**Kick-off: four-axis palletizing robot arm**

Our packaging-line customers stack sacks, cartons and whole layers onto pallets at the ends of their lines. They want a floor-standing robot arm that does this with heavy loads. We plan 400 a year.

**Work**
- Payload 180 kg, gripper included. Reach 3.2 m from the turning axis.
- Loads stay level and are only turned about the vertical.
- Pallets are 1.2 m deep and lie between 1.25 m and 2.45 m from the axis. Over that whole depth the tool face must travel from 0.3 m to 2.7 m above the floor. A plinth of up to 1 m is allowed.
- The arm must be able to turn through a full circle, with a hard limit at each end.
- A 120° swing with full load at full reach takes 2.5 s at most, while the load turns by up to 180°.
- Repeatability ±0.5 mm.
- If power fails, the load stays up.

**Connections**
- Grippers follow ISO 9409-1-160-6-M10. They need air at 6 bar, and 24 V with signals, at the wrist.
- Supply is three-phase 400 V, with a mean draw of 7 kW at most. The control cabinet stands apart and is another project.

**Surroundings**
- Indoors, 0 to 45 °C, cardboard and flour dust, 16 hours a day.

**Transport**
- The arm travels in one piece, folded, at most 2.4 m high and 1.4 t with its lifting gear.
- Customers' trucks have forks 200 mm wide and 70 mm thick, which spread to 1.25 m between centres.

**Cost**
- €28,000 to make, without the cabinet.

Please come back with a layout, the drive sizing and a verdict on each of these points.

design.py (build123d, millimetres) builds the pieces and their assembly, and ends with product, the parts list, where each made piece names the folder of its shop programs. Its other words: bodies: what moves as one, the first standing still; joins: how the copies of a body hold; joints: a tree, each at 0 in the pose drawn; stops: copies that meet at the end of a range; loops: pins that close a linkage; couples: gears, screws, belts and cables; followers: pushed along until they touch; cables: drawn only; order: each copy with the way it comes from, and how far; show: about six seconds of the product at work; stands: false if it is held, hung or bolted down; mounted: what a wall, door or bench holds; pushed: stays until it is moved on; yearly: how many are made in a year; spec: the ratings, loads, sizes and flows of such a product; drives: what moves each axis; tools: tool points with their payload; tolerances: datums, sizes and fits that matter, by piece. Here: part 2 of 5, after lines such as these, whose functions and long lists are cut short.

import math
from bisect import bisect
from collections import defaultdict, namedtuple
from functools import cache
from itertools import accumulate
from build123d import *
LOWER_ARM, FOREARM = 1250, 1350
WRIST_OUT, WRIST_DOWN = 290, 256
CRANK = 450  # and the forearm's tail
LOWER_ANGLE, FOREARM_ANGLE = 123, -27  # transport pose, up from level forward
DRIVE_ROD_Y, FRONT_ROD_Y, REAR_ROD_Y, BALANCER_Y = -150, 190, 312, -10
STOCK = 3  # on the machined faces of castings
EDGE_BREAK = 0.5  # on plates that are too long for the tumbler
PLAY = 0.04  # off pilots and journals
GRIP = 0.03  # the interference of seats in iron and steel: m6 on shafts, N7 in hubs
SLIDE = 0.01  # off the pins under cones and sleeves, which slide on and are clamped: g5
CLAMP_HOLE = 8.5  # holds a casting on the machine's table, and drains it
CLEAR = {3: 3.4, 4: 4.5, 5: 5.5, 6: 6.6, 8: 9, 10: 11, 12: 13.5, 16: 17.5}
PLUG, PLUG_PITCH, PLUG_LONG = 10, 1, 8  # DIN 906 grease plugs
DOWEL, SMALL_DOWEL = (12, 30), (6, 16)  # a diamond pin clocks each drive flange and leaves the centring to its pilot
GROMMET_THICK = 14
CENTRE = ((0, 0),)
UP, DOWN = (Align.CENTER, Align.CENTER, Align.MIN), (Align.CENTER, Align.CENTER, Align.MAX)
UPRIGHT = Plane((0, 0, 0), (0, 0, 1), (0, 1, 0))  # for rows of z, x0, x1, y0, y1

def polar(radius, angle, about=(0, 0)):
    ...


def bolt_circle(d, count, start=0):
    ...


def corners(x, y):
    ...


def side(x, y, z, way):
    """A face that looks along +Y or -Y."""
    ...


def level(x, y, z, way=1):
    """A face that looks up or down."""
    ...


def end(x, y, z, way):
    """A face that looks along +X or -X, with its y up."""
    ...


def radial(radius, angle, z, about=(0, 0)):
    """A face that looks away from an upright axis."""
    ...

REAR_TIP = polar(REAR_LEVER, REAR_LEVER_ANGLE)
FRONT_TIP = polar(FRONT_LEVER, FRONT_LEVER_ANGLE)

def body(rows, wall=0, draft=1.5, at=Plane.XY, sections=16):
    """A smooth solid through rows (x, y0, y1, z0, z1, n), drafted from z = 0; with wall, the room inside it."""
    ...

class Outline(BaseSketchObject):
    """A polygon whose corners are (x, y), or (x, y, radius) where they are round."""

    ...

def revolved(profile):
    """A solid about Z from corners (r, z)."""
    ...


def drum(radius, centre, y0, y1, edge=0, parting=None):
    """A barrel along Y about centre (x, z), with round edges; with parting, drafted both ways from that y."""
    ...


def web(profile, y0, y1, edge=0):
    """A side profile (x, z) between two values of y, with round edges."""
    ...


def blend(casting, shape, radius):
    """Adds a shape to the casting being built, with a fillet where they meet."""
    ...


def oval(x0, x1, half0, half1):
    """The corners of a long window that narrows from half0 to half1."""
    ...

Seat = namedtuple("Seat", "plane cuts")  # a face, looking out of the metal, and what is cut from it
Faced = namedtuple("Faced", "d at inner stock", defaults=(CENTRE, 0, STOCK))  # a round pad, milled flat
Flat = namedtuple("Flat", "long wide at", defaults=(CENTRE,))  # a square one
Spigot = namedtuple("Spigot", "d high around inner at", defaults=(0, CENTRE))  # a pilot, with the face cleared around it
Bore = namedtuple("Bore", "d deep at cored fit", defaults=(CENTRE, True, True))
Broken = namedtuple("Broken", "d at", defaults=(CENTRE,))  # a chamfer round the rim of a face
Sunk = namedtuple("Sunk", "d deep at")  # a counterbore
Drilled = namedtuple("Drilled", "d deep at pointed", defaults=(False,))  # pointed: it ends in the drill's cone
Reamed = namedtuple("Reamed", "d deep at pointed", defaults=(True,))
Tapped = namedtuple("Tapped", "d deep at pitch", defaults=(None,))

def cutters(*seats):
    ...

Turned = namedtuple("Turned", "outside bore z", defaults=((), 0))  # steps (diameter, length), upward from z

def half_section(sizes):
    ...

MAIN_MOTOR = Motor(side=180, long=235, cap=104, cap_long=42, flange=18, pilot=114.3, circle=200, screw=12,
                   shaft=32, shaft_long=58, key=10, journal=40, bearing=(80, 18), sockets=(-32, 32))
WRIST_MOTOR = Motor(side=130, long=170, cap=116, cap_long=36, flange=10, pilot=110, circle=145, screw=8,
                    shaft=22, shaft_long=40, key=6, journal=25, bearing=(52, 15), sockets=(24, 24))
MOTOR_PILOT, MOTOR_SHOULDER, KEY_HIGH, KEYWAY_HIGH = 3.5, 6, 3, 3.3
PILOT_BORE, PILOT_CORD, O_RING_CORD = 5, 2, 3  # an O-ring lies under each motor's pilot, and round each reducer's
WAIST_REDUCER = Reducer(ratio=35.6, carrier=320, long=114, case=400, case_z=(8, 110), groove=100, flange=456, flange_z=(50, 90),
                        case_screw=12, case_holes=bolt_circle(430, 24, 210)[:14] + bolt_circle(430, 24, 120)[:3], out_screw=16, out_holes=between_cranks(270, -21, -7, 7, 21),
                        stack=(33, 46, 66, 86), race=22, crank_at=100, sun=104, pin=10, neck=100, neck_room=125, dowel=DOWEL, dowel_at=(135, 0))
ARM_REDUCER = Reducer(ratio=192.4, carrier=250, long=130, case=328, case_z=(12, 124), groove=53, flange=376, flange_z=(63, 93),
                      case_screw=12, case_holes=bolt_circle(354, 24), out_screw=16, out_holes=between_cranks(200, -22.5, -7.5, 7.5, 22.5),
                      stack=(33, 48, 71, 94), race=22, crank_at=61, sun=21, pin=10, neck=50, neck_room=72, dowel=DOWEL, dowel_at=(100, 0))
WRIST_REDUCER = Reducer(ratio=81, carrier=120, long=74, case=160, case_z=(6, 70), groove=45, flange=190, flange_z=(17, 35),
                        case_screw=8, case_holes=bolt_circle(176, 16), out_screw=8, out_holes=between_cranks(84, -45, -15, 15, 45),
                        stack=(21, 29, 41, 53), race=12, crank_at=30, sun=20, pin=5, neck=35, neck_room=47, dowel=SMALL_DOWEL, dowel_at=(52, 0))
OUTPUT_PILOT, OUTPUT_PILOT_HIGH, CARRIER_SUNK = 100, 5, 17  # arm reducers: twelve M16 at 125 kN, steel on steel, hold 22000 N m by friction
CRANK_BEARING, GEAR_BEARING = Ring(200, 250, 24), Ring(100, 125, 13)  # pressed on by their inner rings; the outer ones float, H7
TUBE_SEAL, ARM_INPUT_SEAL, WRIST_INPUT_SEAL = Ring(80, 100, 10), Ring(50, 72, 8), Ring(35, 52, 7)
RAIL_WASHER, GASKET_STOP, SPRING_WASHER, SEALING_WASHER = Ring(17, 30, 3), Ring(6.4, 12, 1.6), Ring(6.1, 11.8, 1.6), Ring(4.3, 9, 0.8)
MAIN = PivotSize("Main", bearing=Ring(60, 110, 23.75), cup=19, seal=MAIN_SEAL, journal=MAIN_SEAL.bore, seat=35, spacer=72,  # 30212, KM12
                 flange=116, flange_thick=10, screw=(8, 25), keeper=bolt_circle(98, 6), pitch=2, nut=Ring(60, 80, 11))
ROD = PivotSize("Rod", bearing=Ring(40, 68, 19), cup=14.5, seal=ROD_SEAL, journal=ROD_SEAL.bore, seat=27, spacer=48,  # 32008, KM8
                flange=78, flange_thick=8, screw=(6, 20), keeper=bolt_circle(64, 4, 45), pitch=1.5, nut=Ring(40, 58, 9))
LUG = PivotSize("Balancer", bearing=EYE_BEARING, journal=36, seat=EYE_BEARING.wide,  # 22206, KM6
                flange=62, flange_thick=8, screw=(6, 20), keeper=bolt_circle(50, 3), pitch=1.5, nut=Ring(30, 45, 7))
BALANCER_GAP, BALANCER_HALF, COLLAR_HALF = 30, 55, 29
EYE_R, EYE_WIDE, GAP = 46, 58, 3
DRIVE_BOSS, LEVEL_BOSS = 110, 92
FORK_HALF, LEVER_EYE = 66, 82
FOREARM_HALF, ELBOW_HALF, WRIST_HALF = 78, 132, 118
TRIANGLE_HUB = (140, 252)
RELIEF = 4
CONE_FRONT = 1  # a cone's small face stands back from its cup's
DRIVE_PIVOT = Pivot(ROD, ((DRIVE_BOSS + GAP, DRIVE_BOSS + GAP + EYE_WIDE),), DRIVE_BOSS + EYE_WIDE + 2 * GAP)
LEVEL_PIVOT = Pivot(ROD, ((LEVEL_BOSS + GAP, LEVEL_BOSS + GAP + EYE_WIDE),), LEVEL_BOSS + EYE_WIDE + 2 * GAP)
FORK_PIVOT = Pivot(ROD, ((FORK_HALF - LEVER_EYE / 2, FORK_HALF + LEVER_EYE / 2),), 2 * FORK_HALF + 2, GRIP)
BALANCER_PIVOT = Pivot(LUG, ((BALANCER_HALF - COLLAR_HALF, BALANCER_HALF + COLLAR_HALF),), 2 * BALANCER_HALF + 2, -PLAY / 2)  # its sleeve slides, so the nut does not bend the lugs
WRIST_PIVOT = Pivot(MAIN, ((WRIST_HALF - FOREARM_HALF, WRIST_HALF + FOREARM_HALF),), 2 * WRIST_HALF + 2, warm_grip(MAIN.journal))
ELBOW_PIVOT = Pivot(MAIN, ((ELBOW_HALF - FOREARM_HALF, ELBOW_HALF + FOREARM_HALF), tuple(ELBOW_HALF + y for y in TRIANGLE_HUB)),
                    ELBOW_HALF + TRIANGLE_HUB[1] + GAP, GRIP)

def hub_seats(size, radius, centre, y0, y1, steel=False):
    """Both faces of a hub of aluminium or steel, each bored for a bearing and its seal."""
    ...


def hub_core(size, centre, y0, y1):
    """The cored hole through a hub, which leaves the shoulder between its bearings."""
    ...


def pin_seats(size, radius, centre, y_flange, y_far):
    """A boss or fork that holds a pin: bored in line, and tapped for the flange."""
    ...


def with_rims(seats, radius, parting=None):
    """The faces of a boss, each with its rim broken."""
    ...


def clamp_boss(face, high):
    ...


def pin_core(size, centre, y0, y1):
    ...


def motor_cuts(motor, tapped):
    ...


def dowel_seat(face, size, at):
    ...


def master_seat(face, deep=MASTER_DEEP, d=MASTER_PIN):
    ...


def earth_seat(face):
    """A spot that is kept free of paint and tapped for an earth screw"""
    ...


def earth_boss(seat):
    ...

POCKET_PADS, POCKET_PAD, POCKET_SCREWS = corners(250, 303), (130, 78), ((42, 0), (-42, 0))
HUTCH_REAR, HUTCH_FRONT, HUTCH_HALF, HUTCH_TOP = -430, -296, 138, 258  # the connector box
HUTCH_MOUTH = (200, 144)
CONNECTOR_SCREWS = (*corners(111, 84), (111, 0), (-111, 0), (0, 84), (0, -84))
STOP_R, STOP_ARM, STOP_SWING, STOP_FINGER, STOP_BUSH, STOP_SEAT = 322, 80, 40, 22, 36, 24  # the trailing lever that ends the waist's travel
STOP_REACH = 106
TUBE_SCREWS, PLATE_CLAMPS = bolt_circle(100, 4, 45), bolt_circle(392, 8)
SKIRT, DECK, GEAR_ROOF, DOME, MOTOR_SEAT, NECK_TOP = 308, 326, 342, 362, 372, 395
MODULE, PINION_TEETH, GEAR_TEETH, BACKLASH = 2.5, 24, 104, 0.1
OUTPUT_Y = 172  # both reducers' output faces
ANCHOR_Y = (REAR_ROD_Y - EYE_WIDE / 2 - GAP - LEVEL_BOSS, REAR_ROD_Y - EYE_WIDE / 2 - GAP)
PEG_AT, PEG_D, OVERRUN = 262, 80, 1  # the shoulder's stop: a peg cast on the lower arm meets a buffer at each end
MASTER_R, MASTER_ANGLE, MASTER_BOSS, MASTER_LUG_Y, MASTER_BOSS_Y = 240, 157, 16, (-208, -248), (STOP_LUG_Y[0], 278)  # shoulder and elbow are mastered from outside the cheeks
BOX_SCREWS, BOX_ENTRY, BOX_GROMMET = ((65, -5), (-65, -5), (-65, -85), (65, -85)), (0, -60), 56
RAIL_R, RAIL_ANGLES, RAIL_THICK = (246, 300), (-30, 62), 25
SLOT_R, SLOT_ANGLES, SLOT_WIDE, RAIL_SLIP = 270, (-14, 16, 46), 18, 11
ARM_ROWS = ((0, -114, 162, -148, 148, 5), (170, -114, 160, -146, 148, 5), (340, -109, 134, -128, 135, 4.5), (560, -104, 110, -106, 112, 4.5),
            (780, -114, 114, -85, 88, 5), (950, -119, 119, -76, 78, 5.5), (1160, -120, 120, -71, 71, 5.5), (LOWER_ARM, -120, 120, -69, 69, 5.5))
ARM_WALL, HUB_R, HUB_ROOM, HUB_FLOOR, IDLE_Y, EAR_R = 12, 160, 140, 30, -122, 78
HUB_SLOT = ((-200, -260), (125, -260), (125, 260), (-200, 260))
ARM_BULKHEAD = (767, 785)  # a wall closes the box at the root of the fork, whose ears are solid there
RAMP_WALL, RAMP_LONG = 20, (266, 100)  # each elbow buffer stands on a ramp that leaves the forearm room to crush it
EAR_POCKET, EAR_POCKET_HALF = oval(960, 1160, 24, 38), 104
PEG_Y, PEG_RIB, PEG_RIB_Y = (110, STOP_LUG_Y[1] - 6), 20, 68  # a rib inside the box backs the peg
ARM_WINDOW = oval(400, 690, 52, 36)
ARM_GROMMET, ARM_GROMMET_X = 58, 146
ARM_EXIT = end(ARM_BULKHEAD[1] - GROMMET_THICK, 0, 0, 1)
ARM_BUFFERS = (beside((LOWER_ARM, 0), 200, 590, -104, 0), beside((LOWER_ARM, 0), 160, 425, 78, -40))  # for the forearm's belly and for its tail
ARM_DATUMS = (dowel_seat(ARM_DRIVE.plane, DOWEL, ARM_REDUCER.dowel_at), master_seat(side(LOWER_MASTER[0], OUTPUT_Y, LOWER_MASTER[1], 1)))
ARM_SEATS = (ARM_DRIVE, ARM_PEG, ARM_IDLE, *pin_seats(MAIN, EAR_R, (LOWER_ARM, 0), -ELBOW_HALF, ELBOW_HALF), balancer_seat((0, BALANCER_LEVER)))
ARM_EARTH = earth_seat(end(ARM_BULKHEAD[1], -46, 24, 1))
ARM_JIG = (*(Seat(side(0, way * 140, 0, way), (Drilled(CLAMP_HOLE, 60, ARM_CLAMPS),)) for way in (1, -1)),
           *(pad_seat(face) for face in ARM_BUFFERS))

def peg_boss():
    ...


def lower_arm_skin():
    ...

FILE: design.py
@cache
def lower_arm_room():
    with BuildPart() as room:
        add(body(ARM_ROWS[1:-1], ARM_WALL))
        add(peg_boss(), mode=Mode.SUBTRACT)
        with Locations(side(PEG_AT, PEG_RIB_Y, 0, 1)):
            Box(PEG_RIB, 2 * HUB_R, HUB_R, align=UP, mode=Mode.SUBTRACT)
        split(bisect_by=Plane.YZ.offset(ARM_BULKHEAD[0]), keep=Keep.BOTTOM)
        shoulder = IDLE_Y + CRANK_BEARING.wide
        add([drum(HUB_ROOM, (0, 0), shoulder + 12, OUTPUT_Y - HUB_FLOOR, 12), drum(CRANK_BEARING.od / 2 - 7, (0, 0), IDLE_Y, 0),
             drum(CRANK_BEARING.od / 2 - STOCK, (0, 0), IDLE_Y - 40, shoulder - 2)])
        add(web(HUB_SLOT, BALANCER_Y - BALANCER_GAP, BALANCER_Y + BALANCER_GAP))
        with Locations(end(100, BALANCER_Y, 0, 1), ARM_EXIT.offset(-50)):
            Cylinder(ARM_GROMMET / 2, 100, align=UP)
        root, half = ARM_BULKHEAD[1], FOREARM_HALF + GAP
        with BuildSketch():
            Outline(((root, -half, 30), (LOWER_ARM + 130, -half), (LOWER_ARM + 130, half), (root, half, 30)))
        extrude(amount=120, both=True)
        for face, long in zip(ARM_BUFFERS, RAMP_LONG):
            with Locations(Pos(0, -face.origin.Y) * face.location):
                with Locations((0, 0, -RAMP_WALL)):
                    Box(2 * HUB_R, long, RAMP_WALL + 50, align=UP, mode=Mode.SUBTRACT)
                Box(2 * half, long, 50, align=UP)
        add([web(ARM_WINDOW, -170, 190), web(EAR_POCKET, -EAR_POCKET_HALF, EAR_POCKET_HALF, 10), pin_core(MAIN, (LOWER_ARM, 0), -ELBOW_HALF, ELBOW_HALF)])
    return room.part


def make_lower_arm():
    with BuildPart() as arm:
        add(lower_arm_skin())
        add(lower_arm_room(), mode=Mode.SUBTRACT)
        add(cutters(*ARM_SEATS, ARM_EARTH, *ARM_DATUMS, *ARM_JIG), mode=Mode.SUBTRACT)
    return arm.part


# ---------------------------------------------------------------- crank: the shoulder at the origin
CRANK_R, CRANK_BACK = 119, IDLE_Y - 4
CRANK_Y = (DRIVE_ROD_Y - EYE_WIDE / 2 - GAP - DRIVE_BOSS, DRIVE_ROD_Y - EYE_WIDE / 2 - GAP)
CRANK_ROWS = ((40, -168, -130, -104, 104, 5), (130, -170, -128, -77, 88, 5), (215, -175, -127, -50, 74, 5), (275, -208, -150, -32, 66, 4),
              (335, -238, -185, -32, 58, 4), (400, -240, -188, -38, 46, 4), (CRANK, -240, -189, -38, 38, 4))
CRANK_CLAMPS = ((0, 0), (160, 45), (160, -35), (372, 8))
CRANK_MASTER, CRANK_MASTER_Y = polar(MASTER_R, MASTER_ANGLE - FOREARM_ANGLE - 180), MASTER_LUG_Y[0] + 8
CRANK_MASTER_PAD = Seat(side(CRANK_MASTER[0], CRANK_MASTER_Y, CRANK_MASTER[1], -1), (Faced(2 * MASTER_BOSS + 4),))
CRANK_SEATS = (Seat(side(0, -OUTPUT_Y, 0, -1), (Spigot(OUTPUT_PILOT - PLAY, OUTPUT_PILOT_HIGH, 142), Faced(2 * CRANK_R + 6, inner=136), Tapped(16, 31, ARM_REDUCER.out_holes))),
               Seat(side(0, IDLE_Y, 0, 1), (Spigot(CRANK_BEARING.bore + GRIP, CRANK_BEARING.wide + 2, 242, 140),)),
               Seat(side(0, CRANK_BACK, 0, 1), (Faced(2 * CRANK_R + 20, inner=215),)),
               *with_rims(pin_seats(ROD, EYE_R, (CRANK, 0), *CRANK_Y), EYE_R))
CRANK_DATUMS = (dowel_seat(CRANK_SEATS[0].plane, DOWEL, ARM_REDUCER.dowel_at), master_seat(CRANK_MASTER_PAD.plane))
CRANK_JIG = (Seat(side(0, -180, 0, -1), (Drilled(CLAMP_HOLE, 60, CRANK_CLAMPS[:3]),)), Seat(side(0, -242, 0, -1), (Drilled(CLAMP_HOLE, 60, CRANK_CLAMPS[3:]),)))


@cache
def crank_skin():
    with BuildPart() as crank:
        add(body(CRANK_ROWS))
        add([drum(CRANK_R, (0, 0), -OUTPUT_Y - STOCK, CRANK_BACK + STOCK, 4), drum(OUTPUT_PILOT / 2 + STOCK, (0, 0), -OUTPUT_Y - OUTPUT_PILOT_HIGH - STOCK, -150)])
        add([drum(107, (0, 0), -150, IDLE_Y + STOCK), drum(CRANK_BEARING.bore / 2 + STOCK, (0, 0), -150, IDLE_Y + CRANK_BEARING.wide + 2 + STOCK)])
        add(drum(MASTER_BOSS, CRANK_MASTER, CRANK_MASTER_Y - STOCK, -160))
        blend(crank, drum(EYE_R, (CRANK, 0), CRANK_Y[0] - STOCK, CRANK_Y[1] + STOCK, 4), 4)
    return crank.part


def crank_rooms():
    return [drum(76, (0, 0), -146, -50, 12), pin_core(ROD, (CRANK, 0), *CRANK_Y)]


def make_crank():
    with BuildPart() as crank:
        add(crank_skin())
        add(crank_rooms(), mode=Mode.SUBTRACT)
        add(cutters(*CRANK_SEATS, CRANK_MASTER_PAD, *CRANK_DATUMS, *CRANK_JIG), mode=Mode.SUBTRACT)
    return crank.part


# ---------------------------------------------------------------- forearm: the elbow at the origin
FOREARM_ROWS = ((-CRANK, -76, -20, -38, 38, 4), (-398, -77, -11, -46, 66, 5), (-330, -77, 30, -51, 86, 5), (-170, -76, 70, -70, 106, 5), (0, -74, 74, -82, 116, 5),
                (280, -76, 76, -72, 126, 5), (600, -76, 76, -70, 113, 5), (1000, -73, 73, -64, 84, 5), (1272, -71, 71, -60, 64, 5), (FOREARM, -70, 70, -59, 60, 5))
# The drive rod bends the tail sideways, so its wall thickens from the elbow until it is solid at the pin
FOREARM_HOLLOW = ((-398, -65, -22, -27, 47, 2.5), (-330, -69, 20, -44, 78, 4), *FOREARM_ROWS[3:-1])
# A haunch backs the drive pin's boss on the rod's side, and runs out where the tail dips between the lower arm's ears
TAIL_HAUNCH = ((-CRANK, -113, -40, -34, 34, 3), (-400, -105, -40, -32, 42, 3), (-350, -91, -40, -20, 48, 3), (-280, -72, -40, -12, 48, 3))
FOREARM_WALL, FOREARM_HUB = 10, 72
HUB_TUBE, CABLE_WAY_HALF = 50, 28  # a tube joins the two bearing seats of each hub into one closed grease room
FOREARM_GROMMETS = (end(290, 0, 27, 1), end(1200, 0, 16, -1))  # in two bulkheads
TAIL_Y = (DRIVE_ROD_Y + EYE_WIDE / 2 + GAP + DRIVE_BOSS, DRIVE_ROD_Y + EYE_WIDE / 2 + GAP)
FOREARM_WINDOWS = (oval(-140, 215, CABLE_WAY_HALF, CABLE_WAY_HALF), oval(350, 480, 32, 32), oval(690, 820, 32, 32), oval(1000, 1130, 32, 32))  # underneath
# The way lays the front of the hub's tube bare, so that the harness lies on it however high the forearm stands
WRIST_CABLE_WAY = ((1230, -30), (FOREARM, -30), (FOREARM, -90), (1460, -90), (1460, 110), (1260, 110), (1260, 45), (1230, 45))
FOREARM_CLAMPS = ((-250, 0), (170, 0), (640, 0), (1170, 0))
FOREARM_SEATS = (*(seat for x in (0, FOREARM) for seat in with_rims(hub_seats(MAIN, FOREARM_HUB, (x, 0), -FOREARM_HALF, FOREARM_HALF), FOREARM_HUB)),
                 *with_rims(pin_seats(ROD, EYE_R, (-CRANK, 0), *TAIL_Y), EYE_R))
FOREARM_GREASE = tuple(Seat(face, (Tapped(PLUG, FOREARM_WALL + 3, ((0, 12), (0, -12)), PLUG_PITCH),))  # in and out
                       for face in (level(0, 0, -HUB_TUBE, -1), Plane((FOREARM + HUB_TUBE, 0, 0), (0, 0, 1), (1, 0, 0))))
FOREARM_EARTH = earth_seat(level(440, 0, 101, -1))
FOREARM_JIG = tuple(Seat(side(0, way * 80, 12, way), (Drilled(CLAMP_HOLE, 60, FOREARM_CLAMPS),)) for way in (1, -1))


@cache
def forearm_skin():
    with BuildPart() as arm:
        add(body(FOREARM_ROWS))
        blend(arm, body(TAIL_HAUNCH), 8)
        hub = drum(FOREARM_HUB, (0, 0), -FOREARM_HALF - STOCK, FOREARM_HALF + STOCK, 4)
        add(hub)
        blend(arm, Pos(FOREARM, 0) * hub, 6)
        blend(arm, drum(EYE_R, (-CRANK, 0), TAIL_Y[1] - STOCK, TAIL_Y[0] + STOCK, 4), 5)
    return arm.part


@cache
def forearm_room():
    with BuildPart() as room:
        add([body(FOREARM_HOLLOW, FOREARM_WALL, sections=32), web(WRIST_CABLE_WAY, -CABLE_WAY_HALF, CABLE_WAY_HALF)])
        with BuildSketch(Plane.XY.offset(-10)):
            for window in FOREARM_WINDOWS:
                Outline(window)
        extrude(amount=-110)
        add([drum(FOREARM_HUB - 4, (0, 0), way * CABLE_WAY_HALF, way * FOREARM_HALF) for way in (1, -1)], mode=Mode.SUBTRACT)
        add(earth_boss(FOREARM_EARTH), mode=Mode.SUBTRACT)
        for face in FOREARM_GROMMETS:
            with BuildSketch(face):
                Circle(2 * FOREARM_HALF)
                Circle(ARM_GROMMET / 2, mode=Mode.SUBTRACT)
            extrude(amount=GROMMET_THICK, mode=Mode.SUBTRACT)
        waist = CABLE_WAY_HALF + FOREARM_WALL
        for centre in ((0, 0), (FOREARM, 0)):
            add(drum(HUB_TUBE, centre, -waist, waist), mode=Mode.SUBTRACT)
            add(hub_core(MAIN, centre, -FOREARM_HALF, FOREARM_HALF) - drum(FOREARM_HUB, centre, -waist, waist))
            add(drum(HUB_TUBE - FOREARM_WALL, centre, -FOREARM_HALF, FOREARM_HALF))
        add(pin_core(ROD, (-CRANK, 0), *TAIL_Y))
    return room.part


def make_forearm():
    with BuildPart() as arm:
        add(forearm_skin())
        add(forearm_room(), mode=Mode.SUBTRACT)
        add(cutters(*FOREARM_SEATS, FOREARM_EARTH, *FOREARM_GREASE, *FOREARM_JIG), mode=Mode.SUBTRACT)
    return arm.part


# ---------------------------------------------------------------- triangle: the elbow at the origin
LEVER_Y = (FRONT_ROD_Y - LEVER_EYE / 2, FRONT_ROD_Y + LEVER_EYE / 2)
TRIANGLE_Y, TRIANGLE_HALF = 210, 18
TRIANGLE_OUTLINE = ((55, -30), (238, 252, 16), (FRONT_TIP[0], 252), (FRONT_TIP[0], 324), (170, 338, 400), (REAR_TIP[0] - 4, 268), (REAR_TIP[0] - 20, 202), (-35, -55))
TRIANGLE_WINDOW = ((22, 76, 40), (160, 272, 18), (-275, 212, 14))
TRIANGLE_CLAMPS = ((200, 295), (-300, 185), (115, 130), (-100, 45))
TRIANGLE_SEATS = (*with_rims(hub_seats(MAIN, EAR_R, (0, 0), *TRIANGLE_HUB), EAR_R, TRIANGLE_Y),
                  *with_rims([*hub_seats(ROD, EYE_R + 2, FRONT_TIP, *LEVER_Y), *pin_seats(ROD, EYE_R + 2, REAR_TIP, *ANCHOR_Y)], EYE_R + 2, TRIANGLE_Y))
TRIANGLE_JIG = (Seat(side(0, TRIANGLE_Y - TRIANGLE_HALF, 0, -1), (Drilled(CLAMP_HOLE, 2 * TRIANGLE_HALF + 1, TRIANGLE_CLAMPS),)),)


@cache
def triangle_skin():
    with BuildPart() as triangle:
        with BuildSketch(Plane.XZ.offset(-TRIANGLE_Y)):
            Outline(TRIANGLE_OUTLINE)
        extrude(amount=TRIANGLE_HALF, taper=3)
        with BuildSketch(Plane.XZ.offset(TRIANGLE_HALF - TRIANGLE_Y)):
            Outline(TRIANGLE_WINDOW)
        extrude(amount=-TRIANGLE_HALF, taper=3, mode=Mode.SUBTRACT)
        fillet(triangle.faces().sort_by(Axis.Y)[0].edges(), 9)
        mirror(about=Plane.XZ.offset(-TRIANGLE_Y))
        for radius, centre, (y0, y1) in ((EAR_R, (0, 0), TRIANGLE_HUB), (EYE_R + 2, FRONT_TIP, LEVER_Y), (EYE_R + 2, REAR_TIP, ANCHOR_Y)):
            add(drum(radius, centre, y0 - STOCK, y1 + STOCK, 5, TRIANGLE_Y))
    return triangle.part


def triangle_rooms():
    return [hub_core(MAIN, (0, 0), *TRIANGLE_HUB), hub_core(ROD, FRONT_TIP, *LEVER_Y), pin_core(ROD, REAR_TIP, *ANCHOR_Y)]


def make_triangle():
    with BuildPart() as triangle:
        add(triangle_skin())
        add(triangle_rooms(), mode=Mode.SUBTRACT)
        add(cutters(*TRIANGLE_SEATS, *TRIANGLE_JIG), mode=Mode.SUBTRACT)
    return triangle.part


# ---------------------------------------------------------------- wrist housing: the wrist pivot at the origin
TOOL_D, TOOL_THICK, TOOL_RECESS = 200, 28, 3
WRIST_OUTPUT = -WRIST_DOWN + TOOL_THICK - TOOL_RECESS
WRIST_FOOT, WRIST_DECK, WRIST_EAR, WRIST_FRONT = WRIST_OUTPUT + WRIST_REDUCER.flange_z[1], -131, 64, 398
WRIST_DRUM = ((0, WRIST_FOOT - STOCK), (97, WRIST_FOOT - STOCK), (98, -180, 20), (105, -160, 30), (104, -84, 12), (0, -84))
WRIST_ROOM = ((0, -230), (77, -230), (77, -162), (64, -162), (64, -153), (23, -153), (23, -100), (0, -100))
CRADLE = ((0, -112, 112, -56, 56, 6), (80, -112, 112, -112, 22, 6), (165, -108, 110, -168, -48, 5), (205, -108, 110, -168, -48, 5), (WRIST_OUT, -96, 98, -176, -90, 4))
CRADLE_GAP = ((-100, -160), (60, -160), (76, -97, 4), (140, WRIST_DECK - 3, 30), (240, WRIST_DECK - 3), (240, 150), (-100, 150))
HORN = ((-178, 245, 335, 30, 84, 2.5), (-135, 212, 375, 16, 138, 3), (-80, 208, 400, 10, 168, 3), (-25, 214, 406, 14, 186, 3), (25, 234, 400, 62, 202, 3.2),
        (80, 262, 396, 108, 214, 3.6), (160, 294, 396, 130, 221, 4), (235, 314, 397, 152, 224, 4), (FRONT_TIP[1], 322, 397, 156, 226, 4))
HORN_WALL = 12
HORN_ROOT = ((-130, 245, 345, 112), (-76, 232, 376, 148))  # z, x0, x1 and y1 of the room that cores out its root
HORN_ROOT_FILLET = 16  # round that room's floor
HORN_WEB = ((20, -10), (20, 59), (190, 0, 90), (250, 50, 40), (300, 50), (300, -90), (170, -90))  # a web ties the horn to the ear on its side
HORN_WEB_Y, HORN_WEB_EDGE, HORN_WEB_FILLET = (70, 108), 8, 5
HORN_WINDOW = ((302, 95, 14), (362, 95, 14), (370, 205, 14), (334, 205, 14))
HORN_CLAMPS = ((345, 160), (320, -15))
MOTOR_WELL, MOTOR_WELL_WIDE = ((WRIST_DECK - 3, 150), (-80, 150), (-20, 174), (166, 174)), 164
WRIST_ENTRY, GUIDE_WALL, GUIDE_OPEN = level(126, 0, 0), 8, 18  # the harness hangs in a loop in the cradle, and rises in a guide to this grommet
FLANGE_MASTER, FLANGE_PIN, FLANGE_PIN_DEEP = 11, 6, 9  # at this angle a gauge with two pins enters the housing and the flange's rim
WRIST_DATUM = master_seat(radial(98, FLANGE_MASTER, WRIST_FOOT + 10, (WRIST_OUT, 0)), FLANGE_PIN_DEEP, FLANGE_PIN)
BRACKET_FACE, BRACKET_SCREWS = end(WRIST_FRONT, 0, 0, 1), ((-10, -106), (10, -128))
CRADLE_BOSSES, CRADLE_BOSS_Z, CRADLE_BOSS_HIGH = ((100, 60), (100, -60)), -103, 15
WRIST_CLAMPS, WRIST_SIDE_CLAMPS = ((145, 60), (145, -60), *CRADLE_BOSSES), ((90, -25), (135, -75), (90, -70))
WRIST_BELOW = (Seat(level(WRIST_OUT, 0, WRIST_FOOT, -1), (Faced(200, inner=148), Broken(2 * WRIST_DRUM[1][0]), Bore(WRIST_REDUCER.case, 37), Tapped(8, 20, WRIST_REDUCER.case_holes))),)
WRIST_ABOVE = (Seat(level(WRIST_OUT, 0, WRIST_DECK), (Flat(132, 132), *motor_cuts(WRIST_MOTOR, 18))),
               Seat(level(WRIST_OUT, 0, WRIST_DECK - PILOT_BORE), (Bore(WRIST_INPUT_SEAL.od, 12),)))
WRIST_SIDES = (*with_rims(pin_seats(MAIN, WRIST_EAR, (0, 0), -WRIST_HALF, WRIST_HALF), WRIST_EAR), *with_rims(hub_seats(ROD, EYE_R, FRONT_TIP, *LEVER_Y), EYE_R))
WRIST_GREASE = [Seat(face, (Tapped(PLUG, 12, CENTRE, PLUG_PITCH), Drilled(6, 44, CENTRE)))  # in and out
                for face in (end(WRIST_OUT + 106, 0, -158, 1), side(WRIST_OUT, -106, -158, -1))]
WRIST_JIG = (Seat(level(0, 0, CRADLE_BOSS_Z), (Drilled(CLAMP_HOLE, 67, WRIST_CLAMPS),)), Seat(BRACKET_FACE, (Tapped(6, 19, BRACKET_SCREWS),)),
             *(Seat(side(0, way * 116, 0, way), (Drilled(CLAMP_HOLE, 40, [(x, -way * z) for x, z in WRIST_SIDE_CLAMPS]),)) for way in (1, -1)),
             Seat(side(0, 150, 0, -1), (Drilled(CLAMP_HOLE, 75, HORN_CLAMPS),)))


def cable_guide():
    with BuildPart() as guide:
        add(band(ARM_GROMMET, ARM_GROMMET + 2 * GUIDE_WALL, WRIST_DECK - 7, GROMMET_THICK))
        with Locations((GUIDE_OPEN, 0, 0)):
            Box(100, 100, 200, align=(Align.MAX, Align.CENTER, Align.MAX), mode=Mode.SUBTRACT)
    return guide.part


def horn_root_room():
    with BuildPart() as room:
        for z, x0, x1, y in HORN_ROOT:
            with BuildSketch(Plane.XY.offset(z)):
                Outline(((x0, 40, 20), (x1, 40, 20), (x1, y, 24), (x0, y, 24)))
        loft()
        fillet(room.edges().group_by(Axis.Z)[0], HORN_ROOT_FILLET)
    return room.part


@cache
def wrist_casting():
    with BuildPart() as wrist:
        add(body(HORN, draft=0, at=UPRIGHT))
        blend(wrist, Pos(WRIST_OUT, 0) * revolved(WRIST_DRUM), 10)
        blend(wrist, drum(EYE_R, FRONT_TIP, LEVER_Y[0] - STOCK, LEVER_Y[1] + STOCK, 2), 3)
        blend(wrist, web(HORN_WEB, *HORN_WEB_Y, HORN_WEB_EDGE), HORN_WEB_FILLET)
        add([body(CRADLE, draft=0), drum(WRIST_EAR, (0, 0), -WRIST_HALF - STOCK, WRIST_HALF + STOCK, 5)])
        with BuildSketch(BRACKET_FACE):
            with Locations((0, -117)):
                Circle(27)
        extrude(amount=-25)
        add(body(HORN[2:-1], HORN_WALL, draft=0, at=UPRIGHT), mode=Mode.SUBTRACT)
        add(web(HORN_WINDOW, 90, 180), mode=Mode.SUBTRACT)
        add(web(CRADLE_GAP, -FOREARM_HALF - GAP, FOREARM_HALF + GAP), mode=Mode.SUBTRACT)
        for z, long in MOTOR_WELL:
            with BuildSketch(level(WRIST_OUT, 7, z)):
                RectangleRounded(long, MOTOR_WELL_WIDE, 20)
        loft(ruled=True, mode=Mode.SUBTRACT)
        add(horn_root_room(), mode=Mode.SUBTRACT)
        with BuildSketch(level(WRIST_OUT, 0, WRIST_DECK - 3)):
            RectangleRounded(WRIST_MOTOR.side, WRIST_MOTOR.side, 14)
        extrude(amount=3 + STOCK)
        add([WRIST_ENTRY * cable_guide(), *(clamp_boss(level(x, y, CRADLE_BOSS_Z), CRADLE_BOSS_HIGH) for x, y in CRADLE_BOSSES)])
        add([Pos(WRIST_OUT, 0) * revolved(WRIST_ROOM), pin_core(MAIN, (0, 0), -WRIST_HALF, WRIST_HALF), hub_core(ROD, FRONT_TIP, *LEVER_Y)], mode=Mode.SUBTRACT)
    return wrist.part


def make_wrist_housing():
    with BuildPart() as wrist:
        add(wrist_casting())
        add(cutters(*WRIST_BELOW, *WRIST_ABOVE, *WRIST_SIDES, *WRIST_GREASE, WRIST_DATUM, *WRIST_JIG), mode=Mode.SUBTRACT)
    return wrist.part


# ---------------------------------------------------------------- rods: tubes, MIG-welded to cast ends, which are then bored to length
ROD_TUBE, ROD_WALL, EYE_NECK = 48.3, 12.5, 130
FRONT_TUBE, FRONT_WALL, FORK_NECK = 76.1, 3, 220
WELD_SPIGOT, WELD_PLAY = 12, 0.3
WELD_GAP, WELD_LAND = 6, 1  # each eye has a groove for a butt weld through the whole wall, backed by its spigot; the beads are not drawn
WELD_BEVEL = 30  # degrees, on both ends of the rod tubes; their welds are dressed flush and crack-tested
EYE_END, FORK_END = EYE_NECK + WELD_SPIGOT + STOCK, FORK_NECK + WELD_SPIGOT + STOCK
EYE_ROWS = ((0, -25, 25, -41, 41, 3), (50, -25, 25, -34, 34, 2.6), (110, -24.5, 24.5, -24.5, 24.5, 2), (EYE_END, -24.5, 24.5, -24.5, 24.5, 2))
FORK_ROWS = ((0, -62, 62, -40, 40, 5), (90, -60, 60, -42, 42, 3.6), (150, -47, 47, -40, 40, 2.5), (208, -38.5, 38.5, -38.5, 38.5, 2), (FORK_END, -38.5, 38.5, -38.5, 38.5, 2))
FORK_WALL, FORK_THROAT = 9, 78
EYE_SEATS = (*with_rims(hub_seats(ROD, EYE_R, (0, 0), -EYE_WIDE / 2, EYE_WIDE / 2, steel=True), EYE_R),
             Seat(end(EYE_NECK, 0, 0, 1), (Spigot(ROD_TUBE - 2 * ROD_WALL - WELD_PLAY, WELD_SPIGOT, 81),)),
             Seat(end(EYE_NECK - WELD_GAP, 0, 0, 1), (Faced(81, inner=ROD_TUBE - 2 * (ROD_WALL - WELD_LAND), stock=WELD_GAP),)))
FORK_SEATS = (*with_rims(pin_seats(ROD, EYE_R, (0, 0), -FORK_HALF, FORK_HALF), EYE_R),
              Seat(end(FORK_NECK, 0, 0, 1), (Spigot(FRONT_TUBE - 2 * FRONT_WALL - WELD_PLAY, WELD_SPIGOT, 111, 50),)))


def rod_eye_skin():
    with BuildPart() as eye:
        add(body(EYE_ROWS))
        blend(eye, drum(EYE_R, (0, 0), -EYE_WIDE / 2 - STOCK, EYE_WIDE / 2 + STOCK, 2), 3)
    return eye.part


def make_rod_eye():
    with BuildPart() as eye:
        add(rod_eye_skin())
        add(hub_core(ROD, (0, 0), -EYE_WIDE / 2, EYE_WIDE / 2), mode=Mode.SUBTRACT)
        add(cutters(*EYE_SEATS), mode=Mode.SUBTRACT)
    return eye.part


def rod_fork_skin():
    with BuildPart() as fork:
        add(body(FORK_ROWS))
        blend(fork, drum(EYE_R, (0, 0), -FORK_HALF - STOCK, FORK_HALF + STOCK, 3), 3.5)
    return fork.part


def rod_fork_room():
    half = LEVER_EYE / 2 + GAP
    with BuildPart() as room:
        add(body(FORK_ROWS[1:], FORK_WALL))
        with BuildSketch():
            Outline(((-80, -half), (FORK_THROAT, -half, 10), (FORK_THROAT, half, 10), (-80, half)))
        extrude(amount=60, both=True)
        with Locations(end(0, 0, 0, 1)):
            Cylinder(18, FORK_END + 50, align=UP)  # carries the core, and vents the tube
        add(pin_core(ROD, (0, 0), -FORK_HALF, FORK_HALF))
    return room.part


def make_rod_fork():
    with BuildPart() as fork:
        add(rod_fork_skin())
        add(rod_fork_room(), mode=Mode.SUBTRACT)
        add(cutters(*FORK_SEATS), mode=Mode.SUBTRACT)
    return fork.part


def round_tube(d, wall, long):
    with BuildPart() as tube:
        with BuildSketch(Plane.YZ):
            Circle(d / 2)
            Circle(d / 2 - wall, mode=Mode.SUBTRACT)
        extrude(amount=long)
    return tube.part


def make_rod_tube():
    long, outer, inner = LOWER_ARM - 2 * EYE_NECK, ROD_TUBE / 2, ROD_TUBE / 2 - ROD_WALL
    back = (ROD_WALL - WELD_LAND) * math.tan(math.radians(WELD_BEVEL))
    with BuildPart() as tube:
        with BuildSketch():
            Outline(((0, inner), (long, inner), (long, inner + WELD_LAND), (long - back, outer), (back, outer), (0, inner + WELD_LAND)))
        revolve(axis=Axis.X)
    return tube.part


def make_front_tube():
    return round_tube(FRONT_TUBE, FRONT_WALL, FOREARM - 2 * FORK_NECK)


# ---------------------------------------------------------------- pins, shafts and sleeves: z = 0 under the flange
def inset(size):
    """From a hub's face to the back of its bearing's inner ring."""
    return size.seat - size.bearing.wide


def pin_sizes(pivot):
    size = pivot.size
    shoulder, seat_end = pivot.hubs[0][0] + inset(size), pivot.nut_at - RELIEF - 1
    return Turned(((size.flange, size.flange_thick), (size.journal - PLAY / 2, shoulder), (size.bearing.bore - SLIDE, seat_end - shoulder),
                   (size.bearing.bore - 1.6 * size.pitch, RELIEF), (size.bearing.bore, size.nut.wide + 3)), z=-size.flange_thick)


def sleeve_spans(pivot):
    """Where each sleeve begins and ends: from one hub's bearing to the next one's, and from the last to the nut."""
    ends = [start + inset(pivot.size) for start, _ in pivot.hubs[1:]] + [pivot.nut_at]
    return [(hub_end - inset(pivot.size), to) for (_, hub_end), to in zip(pivot.hubs, ends)]


def sleeve_sizes(pivot, index=0):
    start, to = sleeve_spans(pivot)[index]
    over = pivot.ear if pivot.ear and index == 0 else -PLAY
    return Turned(((pivot.size.journal + over, to - start),), ((pivot.size.bearing.bore + SLIDE, to - start),))


def spacer_sizes(pivot, index=0):
    size, (start, to) = pivot.size, pivot.hubs[index]
    long = to - start - 2 * (size.seat - CONE_FRONT)
    return Turned(((size.spacer, long),), ((size.bearing.bore + 0.2, long),))


def turned(sizes, *seats):
    with BuildPart() as piece:
        with BuildSketch(Plane.XZ):
            Outline(half_section(sizes))
        revolve(axis=Axis.Z)
        if seats:
            add(cutters(*seats), mode=Mode.SUBTRACT)
    return piece.part


def keeper_holes(size):
    return Seat(level(0, 0, -size.flange_thick, -1), (Drilled(CLEAR[size.screw[0]], size.flange_thick, size.keeper),))


def make_elbow_shaft():
    return turned(pin_sizes(ELBOW_PIVOT), keeper_holes(MAIN))


def make_wrist_shaft():
    return turned(pin_sizes(WRIST_PIVOT), keeper_holes(MAIN))


def make_drive_pin():
    return turned(pin_sizes(DRIVE_PIVOT), keeper_holes(ROD))


def make_level_pin():
    return turned(pin_sizes(LEVEL_PIVOT), keeper_holes(ROD))


def make_fork_pin():
    return turned(pin_sizes(FORK_PIVOT), keeper_holes(ROD))


def make_elbow_sleeve():
    return turned(sleeve_sizes(ELBOW_PIVOT))


def make_triangle_sleeve():
    return turned(sleeve_sizes(ELBOW_PIVOT, 1))


def make_wrist_sleeve():
    return turned(sleeve_sizes(WRIST_PIVOT))


def make_eye_sleeve():
    return turned(sleeve_sizes(DRIVE_PIVOT))


def make_fork_sleeve():
    return turned(sleeve_sizes(FORK_PIVOT))


def make_forearm_spacer():
    return turned(spacer_sizes(ELBOW_PIVOT))


def make_triangle_spacer():
    return turned(spacer_sizes(ELBOW_PIVOT, 1))


def make_lever_spacer():
    return turned(spacer_sizes(FORK_PIVOT))


def make_eye_spacer():
    return turned(spacer_sizes(DRIVE_PIVOT))


def make_balancer_pin():
    return turned(pin_sizes(BALANCER_PIVOT), keeper_holes(LUG))


def make_balancer_sleeve():
    return turned(sleeve_sizes(BALANCER_PIVOT))


# ---------------------------------------------------------------- waist gears and cable tube
GEAR_Z, GEAR_WIDE, GEAR_PILOT, GEAR_SUNK, SLEEVE_BORE = 308, 26, 5, 15, 84
GEAR_SCREWS = bolt_circle(130, 6)
GEAR_BLANK = Turned(((MODULE * (GEAR_TEETH + 2), GEAR_WIDE), (108, GEAR_ROOF - GEAR_Z - GEAR_WIDE), (GEAR_BEARING.bore + GRIP, GEAR_BEARING.wide)),
                    ((WAIST_REDUCER.neck, GEAR_PILOT + 1), (SLEEVE_BORE, GEAR_ROOF - GEAR_Z + GEAR_BEARING.wide - GEAR_PILOT - 1)))
GEAR_CLAMPS = bolt_circle(196, 4)
GEAR_HOLES = Seat(level(0, 0, GEAR_WIDE), (Drilled(CLEAR[8], GEAR_WIDE, GEAR_SCREWS), Drilled(25, GEAR_WIDE, bolt_circle(196, 8, 22.5)), Drilled(CLAMP_HOLE, GEAR_WIDE, GEAR_CLAMPS)))
GEAR_COUNTERBORES = Seat(GEAR_HOLES.plane, (Sunk(15, GEAR_SUNK, GEAR_SCREWS),))
PINION_Z, PINION_WIDE = GEAR_Z - 2, GEAR_WIDE + 4
PINION_LONG = MOTOR_SEAT - MOTOR_SHOULDER - PINION_Z
PINION_BLANK = Turned(((MODULE * (PINION_TEETH + 2), PINION_WIDE), (50, PINION_LONG - PINION_WIDE)), ((MAIN_MOTOR.shaft, PINION_LONG),))
TUBE_FLANGE, TUBE_LONG, TUBE_BORE = 8, 228, 70
TUBE_SIZES = Turned(((118, TUBE_FLANGE), (TUBE_SEAL.bore - PLAY, TUBE_LONG)), ((TUBE_BORE, TUBE_FLANGE + TUBE_LONG),), -TUBE_FLANGE)
TOWER_TOP, TOWER_SEAT, WAIST_GROMMET = 580, 22, 100  # the tower turns with the column, and holds the harness high above the base
TOWER_SIZES = Turned(((TUBE_SEAL.od + 2 * PLAY, TOWER_SEAT), (110, TOWER_TOP - NECK_TOP)),
                     ((92, TOWER_SEAT + TOWER_TOP - NECK_TOP - GROMMET_THICK), (WAIST_GROMMET, GROMMET_THICK)), -TOWER_SEAT)
TUBE_HOLES = Seat(level(0, 0, -TUBE_FLANGE, -1), (Drilled(CLEAR[6], TUBE_FLANGE, TUBE_SCREWS),))

def toothed(teeth):
    """The outline of a 20 degree involute gear, with a tooth on +X."""
    pitch_r, pressure = MODULE * teeth / 2, math.radians(20)
    base_r, root_r, tip_r = pitch_r * math.cos(pressure), pitch_r - 1.25 * MODULE, pitch_r + MODULE + 0.2

    def flank(radius, tooth, way):
        roll = math.acos(min(base_r / radius, 1))
        half = (math.pi * MODULE / 2 - BACKLASH) / (2 * pitch_r) + math.tan(pressure) - pressure - math.tan(roll) + roll
        return polar(radius, 360 * tooth / teeth + way * math.degrees(half))

    foot_r, lines = max(base_r, root_r), []
    for k in range(teeth):
        for way in (-1, 1):
            lines.append(Edge.make_three_point_arc(*(flank(r, k, way) for r in (foot_r, pitch_r, tip_r))))
            if foot_r > root_r:
                lines.append(Edge.make_line(flank(root_r, k, way), flank(foot_r, k, way)))
        lines += [Edge.make_line(flank(tip_r, k, -1), flank(tip_r, k, 1)), Edge.make_line(flank(root_r, k, 1), flank(root_r, k + 1, -1))]
    return Face(Wire.combine(lines)[0])


def make_centre_gear():
    with BuildPart() as gear:
        add(turned(GEAR_BLANK, GEAR_HOLES, GEAR_COUNTERBORES))
        extrude(toothed(GEAR_TEETH), amount=80, both=True, mode=Mode.INTERSECT)
    return gear.part


def make_waist_pinion():
    with BuildPart() as pinion:
        add(turned(PINION_BLANK))
        extrude(toothed(PINION_TEETH), amount=80, both=True, mode=Mode.INTERSECT)
        Box(MAIN_MOTOR.shaft / 2 + KEYWAY_HIGH, MAIN_MOTOR.key, PINION_LONG, align=(Align.MIN, Align.CENTER, Align.MIN), mode=Mode.SUBTRACT)  # DIN 6885
    return pinion.part


def make_cable_tube():
    return turned(TUBE_SIZES, TUBE_HOLES)


def make_cable_tower():
    return turned(TOWER_SIZES)


# ---------------------------------------------------------------- tool flange: z = 0 is the tool face, ISO 9409-1-160-6-M10
TOOL_CIRCLE, TOOL_PILOT, TOOL_PILOT_DEEP = 160, 100, 8  # the tool centres in this recess
TOOL_BORE, TOOL_SUNK, TOOL_WEB = 60, 8.5, TOOL_THICK - TOOL_PILOT_DEEP - TOOL_RECESS
TOOL_SCREWS = bolt_circle(TOOL_CIRCLE, 6, 30)
TOOL_SIZES = Turned(((TOOL_D, TOOL_THICK),), ((TOOL_PILOT, TOOL_PILOT_DEEP), (TOOL_BORE, TOOL_WEB), (WRIST_REDUCER.carrier, TOOL_RECESS)))
TOOL_HOLES = (Seat(level(0, 0, TOOL_PILOT_DEEP, -1), (Drilled(CLEAR[8], TOOL_WEB, WRIST_REDUCER.out_holes),)),
              Seat(level(0, 0, 0, -1), (Tapped(10, TOOL_THICK + 3, TOOL_SCREWS), Reamed(10, TOOL_THICK + 1, ((TOOL_CIRCLE / 2, 0),)))))
TOOL_DATUMS = (dowel_seat(level(0, 0, TOOL_THICK - TOOL_RECESS), SMALL_DOWEL, WRIST_REDUCER.dowel_at),
               master_seat(radial(TOOL_D / 2, FLANGE_MASTER, TOOL_THICK / 2), FLANGE_PIN_DEEP, FLANGE_PIN))
TOOL_COUNTERBORES = Seat(TOOL_HOLES[0].plane, (Sunk(15, TOOL_SUNK, WRIST_REDUCER.out_holes),))


def make_tool_flange():
    return turned(TOOL_SIZES, *TOOL_HOLES, *TOOL_DATUMS, TOOL_COUNTERBORES)


# ---------------------------------------------------------------- waist stop
STOP_LEVER_THICK = 20
STOP_PIN_D, STOP_SHANK, BUSH_LONG, BUSH_FLANGE = 36, 38, STOP_SEAT + STOP_LEVER_THICK + 1.4, 4
STOP_PIN_SIZES = Turned(((44, 4), (STOP_SHANK + 0.05, RAIL_THICK), (STOP_PIN_D, SKIRT - RAIL_THICK - HUTCH_TOP - GAP)), z=-4)  # it hangs on its head
BUSH_SIZES = Turned(((44, BUSH_FLANGE), (STOP_BUSH - 2 * PLAY, BUSH_LONG)), ((CLEAR[12], BUSH_LONG + BUSH_FLANGE),), -BUSH_FLANGE)
RAIL_CLAMPS = tuple(polar(RAIL_R[1] - 13, (a + b) / 2) for a, b in zip(SLOT_ANGLES, SLOT_ANGLES[1:]))
RAIL_JIG = Seat(level(0, 0, RAIL_THICK), (Drilled(CLEAR[6], RAIL_THICK + 1, RAIL_CLAMPS),))  # two screws hold it on the mill


def make_stop_rail():
    """z = 0 is its underside; it lies about the waist axis."""
    first, last = RAIL_ANGLES
    with BuildPart() as rail:
        with BuildSketch():
            Circle(RAIL_R[1])
            Circle(RAIL_R[0], mode=Mode.SUBTRACT)
            Outline(((0, 0), polar(500, first), polar(500, (first + last) / 2), polar(500, last)), mode=Mode.INTERSECT)
            Outline(((280, -72), (STOP_R + 31, -22, 26), (STOP_R + 31, 22, 26), (280, 72)))
            for angle in SLOT_ANGLES:
                SlotArc(Edge.make_circle(SLOT_R, start_angle=angle - RAIL_SLIP, end_angle=angle + RAIL_SLIP), SLOT_WIDE, mode=Mode.SUBTRACT)
            with Locations((STOP_R, 0)):
                Circle(STOP_SHANK / 2, mode=Mode.SUBTRACT)
        extrude(amount=RAIL_THICK)
        chamfer(rail.faces().filter_by(Axis.Z).edges(), EDGE_BREAK)
        add(cutters(RAIL_JIG), mode=Mode.SUBTRACT)
    return rail.part


def make_stop_pin():
    return turned(STOP_PIN_SIZES)


def make_stop_bush():
    return turned(BUSH_SIZES)


def make_stop_lever():
    with BuildPart() as lever:
        with BuildSketch() as outline:
            Circle(28)
            with Locations((STOP_REACH / 2, 0)):
                SlotCenterToCenter(STOP_REACH, STOP_FINGER)
            fillet(outline.vertices().filter_by_position(Axis.X, 10, 27), 12)
            Circle(STOP_BUSH / 2, mode=Mode.SUBTRACT)
        extrude(amount=STOP_LEVER_THICK)
    return lever.part


# ---------------------------------------------------------------- fork pockets, for transport only: X runs outward from the middle of the foot, MIG-welded
POCKET_PLATE, POCKET_TUBE, POCKET_WALL, POCKET_CORNER, POCKET_LONG = 20, (250, 125), 8, 16, 120
POCKET_AT, POCKET_HOLE, POCKET_EYE_X = (272, 180), (218, 88), 330
POCKET_BOTTOM, POCKET_TOP = POCKET_AT[1] - POCKET_TUBE[1] / 2, POCKET_AT[1] + POCKET_TUBE[1] / 2
POCKET_INNER = POCKET_AT[0] - POCKET_TUBE[0] / 2
POCKET_CLAMPS = ((0, 45), (290, 95))
POCKET_JIG = Seat(level(0, 0, POCKET_PLATE), (Drilled(CLEAR[6], POCKET_PLATE + 1, POCKET_CLAMPS),))  # two screws hold the arm on the mill


def make_pocket_foot():
    with BuildPart() as foot:
        with BuildSketch():
            RectangleRounded(POCKET_PAD[1], POCKET_PAD[0], 10)
            with Locations(*((y, x) for x, y in POCKET_SCREWS)):
                Circle(CLEAR[16] / 2, mode=Mode.SUBTRACT)
        extrude(amount=POCKET_PLATE)
    return foot.part


def make_pocket_arm():
    with BuildPart() as arm:
        with BuildSketch():
            Outline(((-25, POCKET_PLATE), (POCKET_INNER, POCKET_PLATE, 30), (380, POCKET_BOTTOM - 14, 5), (380, POCKET_BOTTOM), (POCKET_INNER, POCKET_BOTTOM, 12),
                     (POCKET_INNER, POCKET_TOP), (POCKET_INNER - 20, POCKET_TOP, 5), (POCKET_INNER - 20, 70, 15), (-25, 70, 10)))
            with Locations(POCKET_HOLE):
                Circle(14, mode=Mode.SUBTRACT)
        extrude(amount=POCKET_PLATE)
        chamfer(arm.faces().filter_by(Axis.Z).edges(), EDGE_BREAK)
        add(cutters(POCKET_JIG), mode=Mode.SUBTRACT)
    return arm.part


def make_pocket_eye():
    with BuildPart() as eye:
        with BuildSketch():
            Outline(((-56, 0), (56, 0), (0, 125, 33)))
            with Locations((0, 38)):
                Circle(20, mode=Mode.SUBTRACT)
        extrude(amount=POCKET_PLATE)
    return eye.part


def make_pocket_tube():
    with BuildPart() as tube:
        with BuildSketch():
            RectangleRounded(*POCKET_TUBE, POCKET_CORNER)
            offset(amount=-POCKET_WALL, mode=Mode.SUBTRACT)
        extrude(amount=POCKET_LONG)
    return tube.part


# ---------------------------------------------------------------- connector plate, board box, wrist bracket
CONNECTOR_RING, CONNECTOR_THICK, GASKET = ((244, 190, 10), (*HUTCH_MOUTH, 4)), 6, 2
POWER_AT, POWER_WINDOW, POWER_SCREWS = (0, -44), (112, 35), corners(65, 16)  # cut-out of a size 24B heavy-duty connector
DATA_AT, TOOL_AT, AIR_AT, EARTH_AT, SOCKET_THREAD = (66, 36), (0, 36), (-66, 36), (86, -10), 20


def make_connector_plate():
    with BuildPart() as plate:
        with BuildSketch():
            RectangleRounded(*CONNECTOR_RING[0])
            with Locations(POWER_AT):
                RectangleRounded(*POWER_WINDOW, 3, mode=Mode.SUBTRACT)
            with Locations(DATA_AT, TOOL_AT, AIR_AT):
                Circle(SOCKET_THREAD / 2 + 0.25, mode=Mode.SUBTRACT)
            with Locations(*CONNECTOR_SCREWS):
                Circle(CLEAR[6] / 2, mode=Mode.SUBTRACT)
        extrude(amount=CONNECTOR_THICK)
        add(cutters(CONNECTOR_TAPS), mode=Mode.SUBTRACT)
    return plate.part


CONNECTOR_TAPS = Seat(level(0, 0, CONNECTOR_THICK), (Tapped(4, 8, [(x + POWER_AT[0], y + POWER_AT[1]) for x, y in POWER_SCREWS]), Tapped(6, 9, (EARTH_AT,))))


def make_connector_gasket():
    with BuildPart() as gasket:
        with BuildSketch():
            RectangleRounded(*CONNECTOR_RING[0])
            RectangleRounded(*CONNECTOR_RING[1], mode=Mode.SUBTRACT)
            with Locations(*CONNECTOR_SCREWS):
                Circle(GASKET_STOP.od / 2, mode=Mode.SUBTRACT)
        extrude(amount=GASKET)
    return gasket.part


BOX, BOX_DEEP, BOX_SHEET, BOX_PLATE, BOX_RIM = (214, 222), 48, 2, 6, 5
BOX_FOAM, BOX_SEAM = 6, 0.2
BOX_RING = (BOX[0] + 2 * BOX_RIM, BOX[1] + 2 * BOX_RIM, 6), (BOX[0] - 14, BOX[1] - 14, 4)
BOX_POSTS, BOX_POST_LONG = corners(94, 98), 50
BOARD, BOARD_THICK, BOARD_AT, BOARD_HOLES, BOARD_LIFT = (166, 92), 1.6, (0, 56), (*corners(78, 41), (0, 41), (0, -41)), 10
BOARD_PLUGS = {"data": -60, "motor 1": -22, "motor 2": 16, "motor 4": 38, "motor 3": 60}  # x of each header
BOARD_PLUG_Y = -36
BOARD_POSTS = tuple((x + BOARD_AT[0], y + BOARD_AT[1]) for x, y in BOARD_HOLES)
BOX_TAPS = Seat(level(0, 0, BOX_PLATE), (Tapped(3, 8, BOARD_POSTS), Tapped(4, 8, BOX_POSTS)))


def make_box_plate():
    with BuildPart() as plate:
        with BuildSketch():
            RectangleRounded(*BOX_RING[0])
            with Locations(BOX_ENTRY):
                Circle(BOX_GROMMET / 2, mode=Mode.SUBTRACT)
            with Locations(*BOX_SCREWS):
                Circle(CLEAR[6] / 2, mode=Mode.SUBTRACT)
        extrude(amount=BOX_PLATE)
        add(cutters(BOX_TAPS), mode=Mode.SUBTRACT)
    return plate.part


def make_box_gasket():
    with BuildPart() as gasket:
        with BuildSketch():
            RectangleRounded(*BOX_RING[0])
            RectangleRounded(*BOX_RING[1], mode=Mode.SUBTRACT)
        extrude(amount=BOX_FOAM)
    return gasket.part


def make_box_cover():
    """A tray with its floor on z = 0. Its corners are welded shut; the beads are not drawn"""
    long, wide = BOX
    with BuildPart() as cover:
        for plane, across, along in ((Plane.XZ, long / 2, wide / 2), (Plane.YZ, wide / 2, long / 2)):
            inner = across - BOX_SHEET
            with BuildSketch(plane):
                Outline(((-across, BOX_DEEP), (-across, 0, 2 * BOX_SHEET), (across, 0, 2 * BOX_SHEET), (across, BOX_DEEP),
                         (inner, BOX_DEEP), (inner, BOX_SHEET, BOX_SHEET), (-inner, BOX_SHEET, BOX_SHEET), (-inner, BOX_DEEP)))
            extrude(amount=along - 2 * BOX_SHEET, both=True)
            with BuildSketch(plane):
                with Locations(*((way * (across - BOX_SHEET / 2), BOX_DEEP / 2 + BOX_SHEET) for way in (1, -1))):
                    Rectangle(BOX_SHEET, BOX_DEEP - 2 * BOX_SHEET)
            extrude(amount=along - BOX_SHEET - BOX_SEAM, both=True)
        with Locations(*BOX_POSTS):
            Hole(CLEAR[4] / 2)
    return cover.part


def make_resolver_board():
    with BuildPart() as board:
        with BuildSketch():
            RectangleRounded(*BOARD, 3)
            with Locations(*BOARD_HOLES):
                Circle(3.2 / 2, mode=Mode.SUBTRACT)
        extrude(amount=BOARD_THICK)
    return board.part


BRACKET_SHEET, BRACKET_BEND, BRACKET_EDGE, BRACKET_SPAN, BRACKET_RETURN = 5, 10, -166, (-74, 28), 70
BRACKET_OUTLINE = ((-48, BRACKET_SPAN[0], 20), (-16, -144, 14), (38, -144, 14), (38, -112, 14), (4, -34, 20), (38, BRACKET_SPAN[1], 8))
GAUGE_AT, AIR_OUT_AT, TOOL_OUT_AT, PIPE_THREAD, PIPE_LONG = (-52, -18), (-102, -46), (-128, 0), 13.16, 13  # G1/4
BRACKET_VENTS, BRACKET_VENT, VENT_ANGLE = ((-96, 5), (-130, -34), (-130, -54)), (28, 5), 45


def bracket_face(edge):
    """The bracket's front, out to x = edge."""
    with BuildSketch() as front:
        Outline(((edge, BRACKET_SPAN[1]), (edge, BRACKET_SPAN[0]), *BRACKET_OUTLINE))
        for d, spots in ((CLEAR[6], BRACKET_SCREWS), (13.5, (GAUGE_AT, AIR_OUT_AT)), (SOCKET_THREAD + 0.5, (TOOL_OUT_AT,))):
            with Locations(*spots):
                Circle(d / 2, mode=Mode.SUBTRACT)
        with Locations(*BRACKET_VENTS):
            SlotOverall(*BRACKET_VENT, rotation=VENT_ANGLE, mode=Mode.SUBTRACT)
    return front.sketch


def make_wrist_bracket():
    t, flat = BRACKET_SHEET, BRACKET_EDGE + BRACKET_BEND + BRACKET_SHEET + 1
    with BuildPart() as bracket:
        extrude(bracket_face(flat), amount=t)
        add(web(((flat, 0), (flat, t), (BRACKET_EDGE, t, BRACKET_BEND + t), (BRACKET_EDGE, t - BRACKET_RETURN), (BRACKET_EDGE + t, t - BRACKET_RETURN),
                 (BRACKET_EDGE + t, 0, BRACKET_BEND)), *BRACKET_SPAN))
    return bracket.part


# ---------------------------------------------------------------- bought: servo motors, z = 0 on the flange, the shaft toward -Z
def band(bore, od, z0, z1):
    return revolved([(bore / 2, z0), (od / 2, z0), (od / 2, z1), (bore / 2, z1)])


def motor_stack(motor):
    """Where the winding begins and ends, and where the rear bearing and the brake begin."""
    winding_end = round(0.68 * motor.long)
    return motor.bearing[1] + 10, winding_end, winding_end + 4, winding_end + motor.bearing[1] + 6


def motor_sockets(motor):
    """The feet of the power socket and of the resolver socket, on the +X side."""
    return [end(motor.side / 2, y, z, 1).location for y, z in zip(motor.sockets, (motor.long - 32, motor.long - 72))]


def make_motor_housing(motor):
    half, bore, bolts = motor.side / 2, round(0.84 * motor.side), bolt_circle(motor.circle, 4, 45)
    winding, winding_end, rear_bearing, brake = motor_stack(motor)
    with BuildPart() as housing:
        with BuildSketch():
            RectangleRounded(motor.side, motor.side, 14)
            with Locations(*bolts):
                Circle(CLEAR[motor.screw] / 2, mode=Mode.SUBTRACT)
        extrude(amount=motor.flange)
        with BuildSketch(Plane.XY.offset(motor.flange)):
            Rectangle(motor.side, motor.side)
            relief = 2 * (half - bolts[0][0] + 1.1 * motor.screw)
            with Locations(*corners(half, half)):
                RectangleRounded(relief, relief, 1.1 * motor.screw, mode=Mode.SUBTRACT)
        extrude(amount=motor.long - motor.flange)
        chamfer(housing.edges().group_by(Axis.Z)[-1], 3)
        with BuildSketch(Plane.XY.offset(winding)):  # cooling ribs
            with PolarLocations(half, 4):
                with GridLocations(0, motor.side / 10, 1, 6):
                    Rectangle(6, motor.side / 20)
        extrude(amount=motor.long - 95 - winding, mode=Mode.SUBTRACT)
        add(band(0, motor.pilot - PLAY, -MOTOR_PILOT, 0))
        add([band(0, motor.journal + 2, -MOTOR_PILOT, motor.long), band(0, motor.bearing[0], 2, rear_bearing + motor.bearing[1]),
             band(0, bore, winding - 3, winding_end + 3), band(0, bore - 8, brake, motor.long - 4)], mode=Mode.SUBTRACT)
        if motor is MAIN_MOTOR:  # lifting lug
            add(drum(24, (-half - 4, 0.5 * motor.long), -6, 6, 3) - Box(2 * half - 8, 20, 2 * motor.long, mode=Mode.PRIVATE))
            add(drum(8, (-half - 12, 0.5 * motor.long), -7, 7), mode=Mode.SUBTRACT)
    return housing.part


def make_motor_screw():
    """It closes the spare thread for a lifting eye in each flank; only its head is drawn"""
    with BuildPart() as head:
        add(revolved([(0, 0), (7, 0), (7, 4, 2), (0, 4)]))
        with BuildSketch(Plane.XY.offset(4)):
            RegularPolygon(2.5, 6, major_radius=False)
        extrude(amount=-2.5, mode=Mode.SUBTRACT)
    return head.part


def make_motor_stator(motor):
    start, to, *_ = motor_stack(motor)
    outer, inner = round(0.84 * motor.side) / 2, 0.27 * motor.side + 1
    return revolved([(inner + 4, start, 3), (outer - 8, start, 3), (outer - 8, start + 12), (outer, start + 12), (outer, to - 12), (outer - 8, to - 12),
                     (outer - 8, to, 3), (inner + 4, to, 3), (inner + 4, to - 12), (inner, to - 12), (inner, start + 12), (inner + 4, start + 12)])


def make_motor_rotor(motor):
    start, to, _, brake = motor_stack(motor)
    with BuildPart() as rotor:
        add(turned(Turned(((motor.shaft, motor.shaft_long - MOTOR_SHOULDER), (motor.journal, MOTOR_SHOULDER + start + 12), (0.54 * motor.side, to - start - 24),
                           (motor.journal, brake - to + 12), (motor.journal - 10, motor.long + 24 - brake)), z=-motor.shaft_long)))
        with BuildSketch(end(0, 0, -(motor.shaft_long + MOTOR_SHOULDER) / 2, 1)):  # parallel key, DIN 6885
            SlotOverall(motor.shaft_long - MOTOR_SHOULDER - 8, motor.key - 0.02, rotation=90)
        extrude(amount=motor.shaft / 2 + KEY_HIGH)
        add(band(0, 8, -motor.shaft_long, 22 - motor.shaft_long), mode=Mode.SUBTRACT)
    return rotor.part
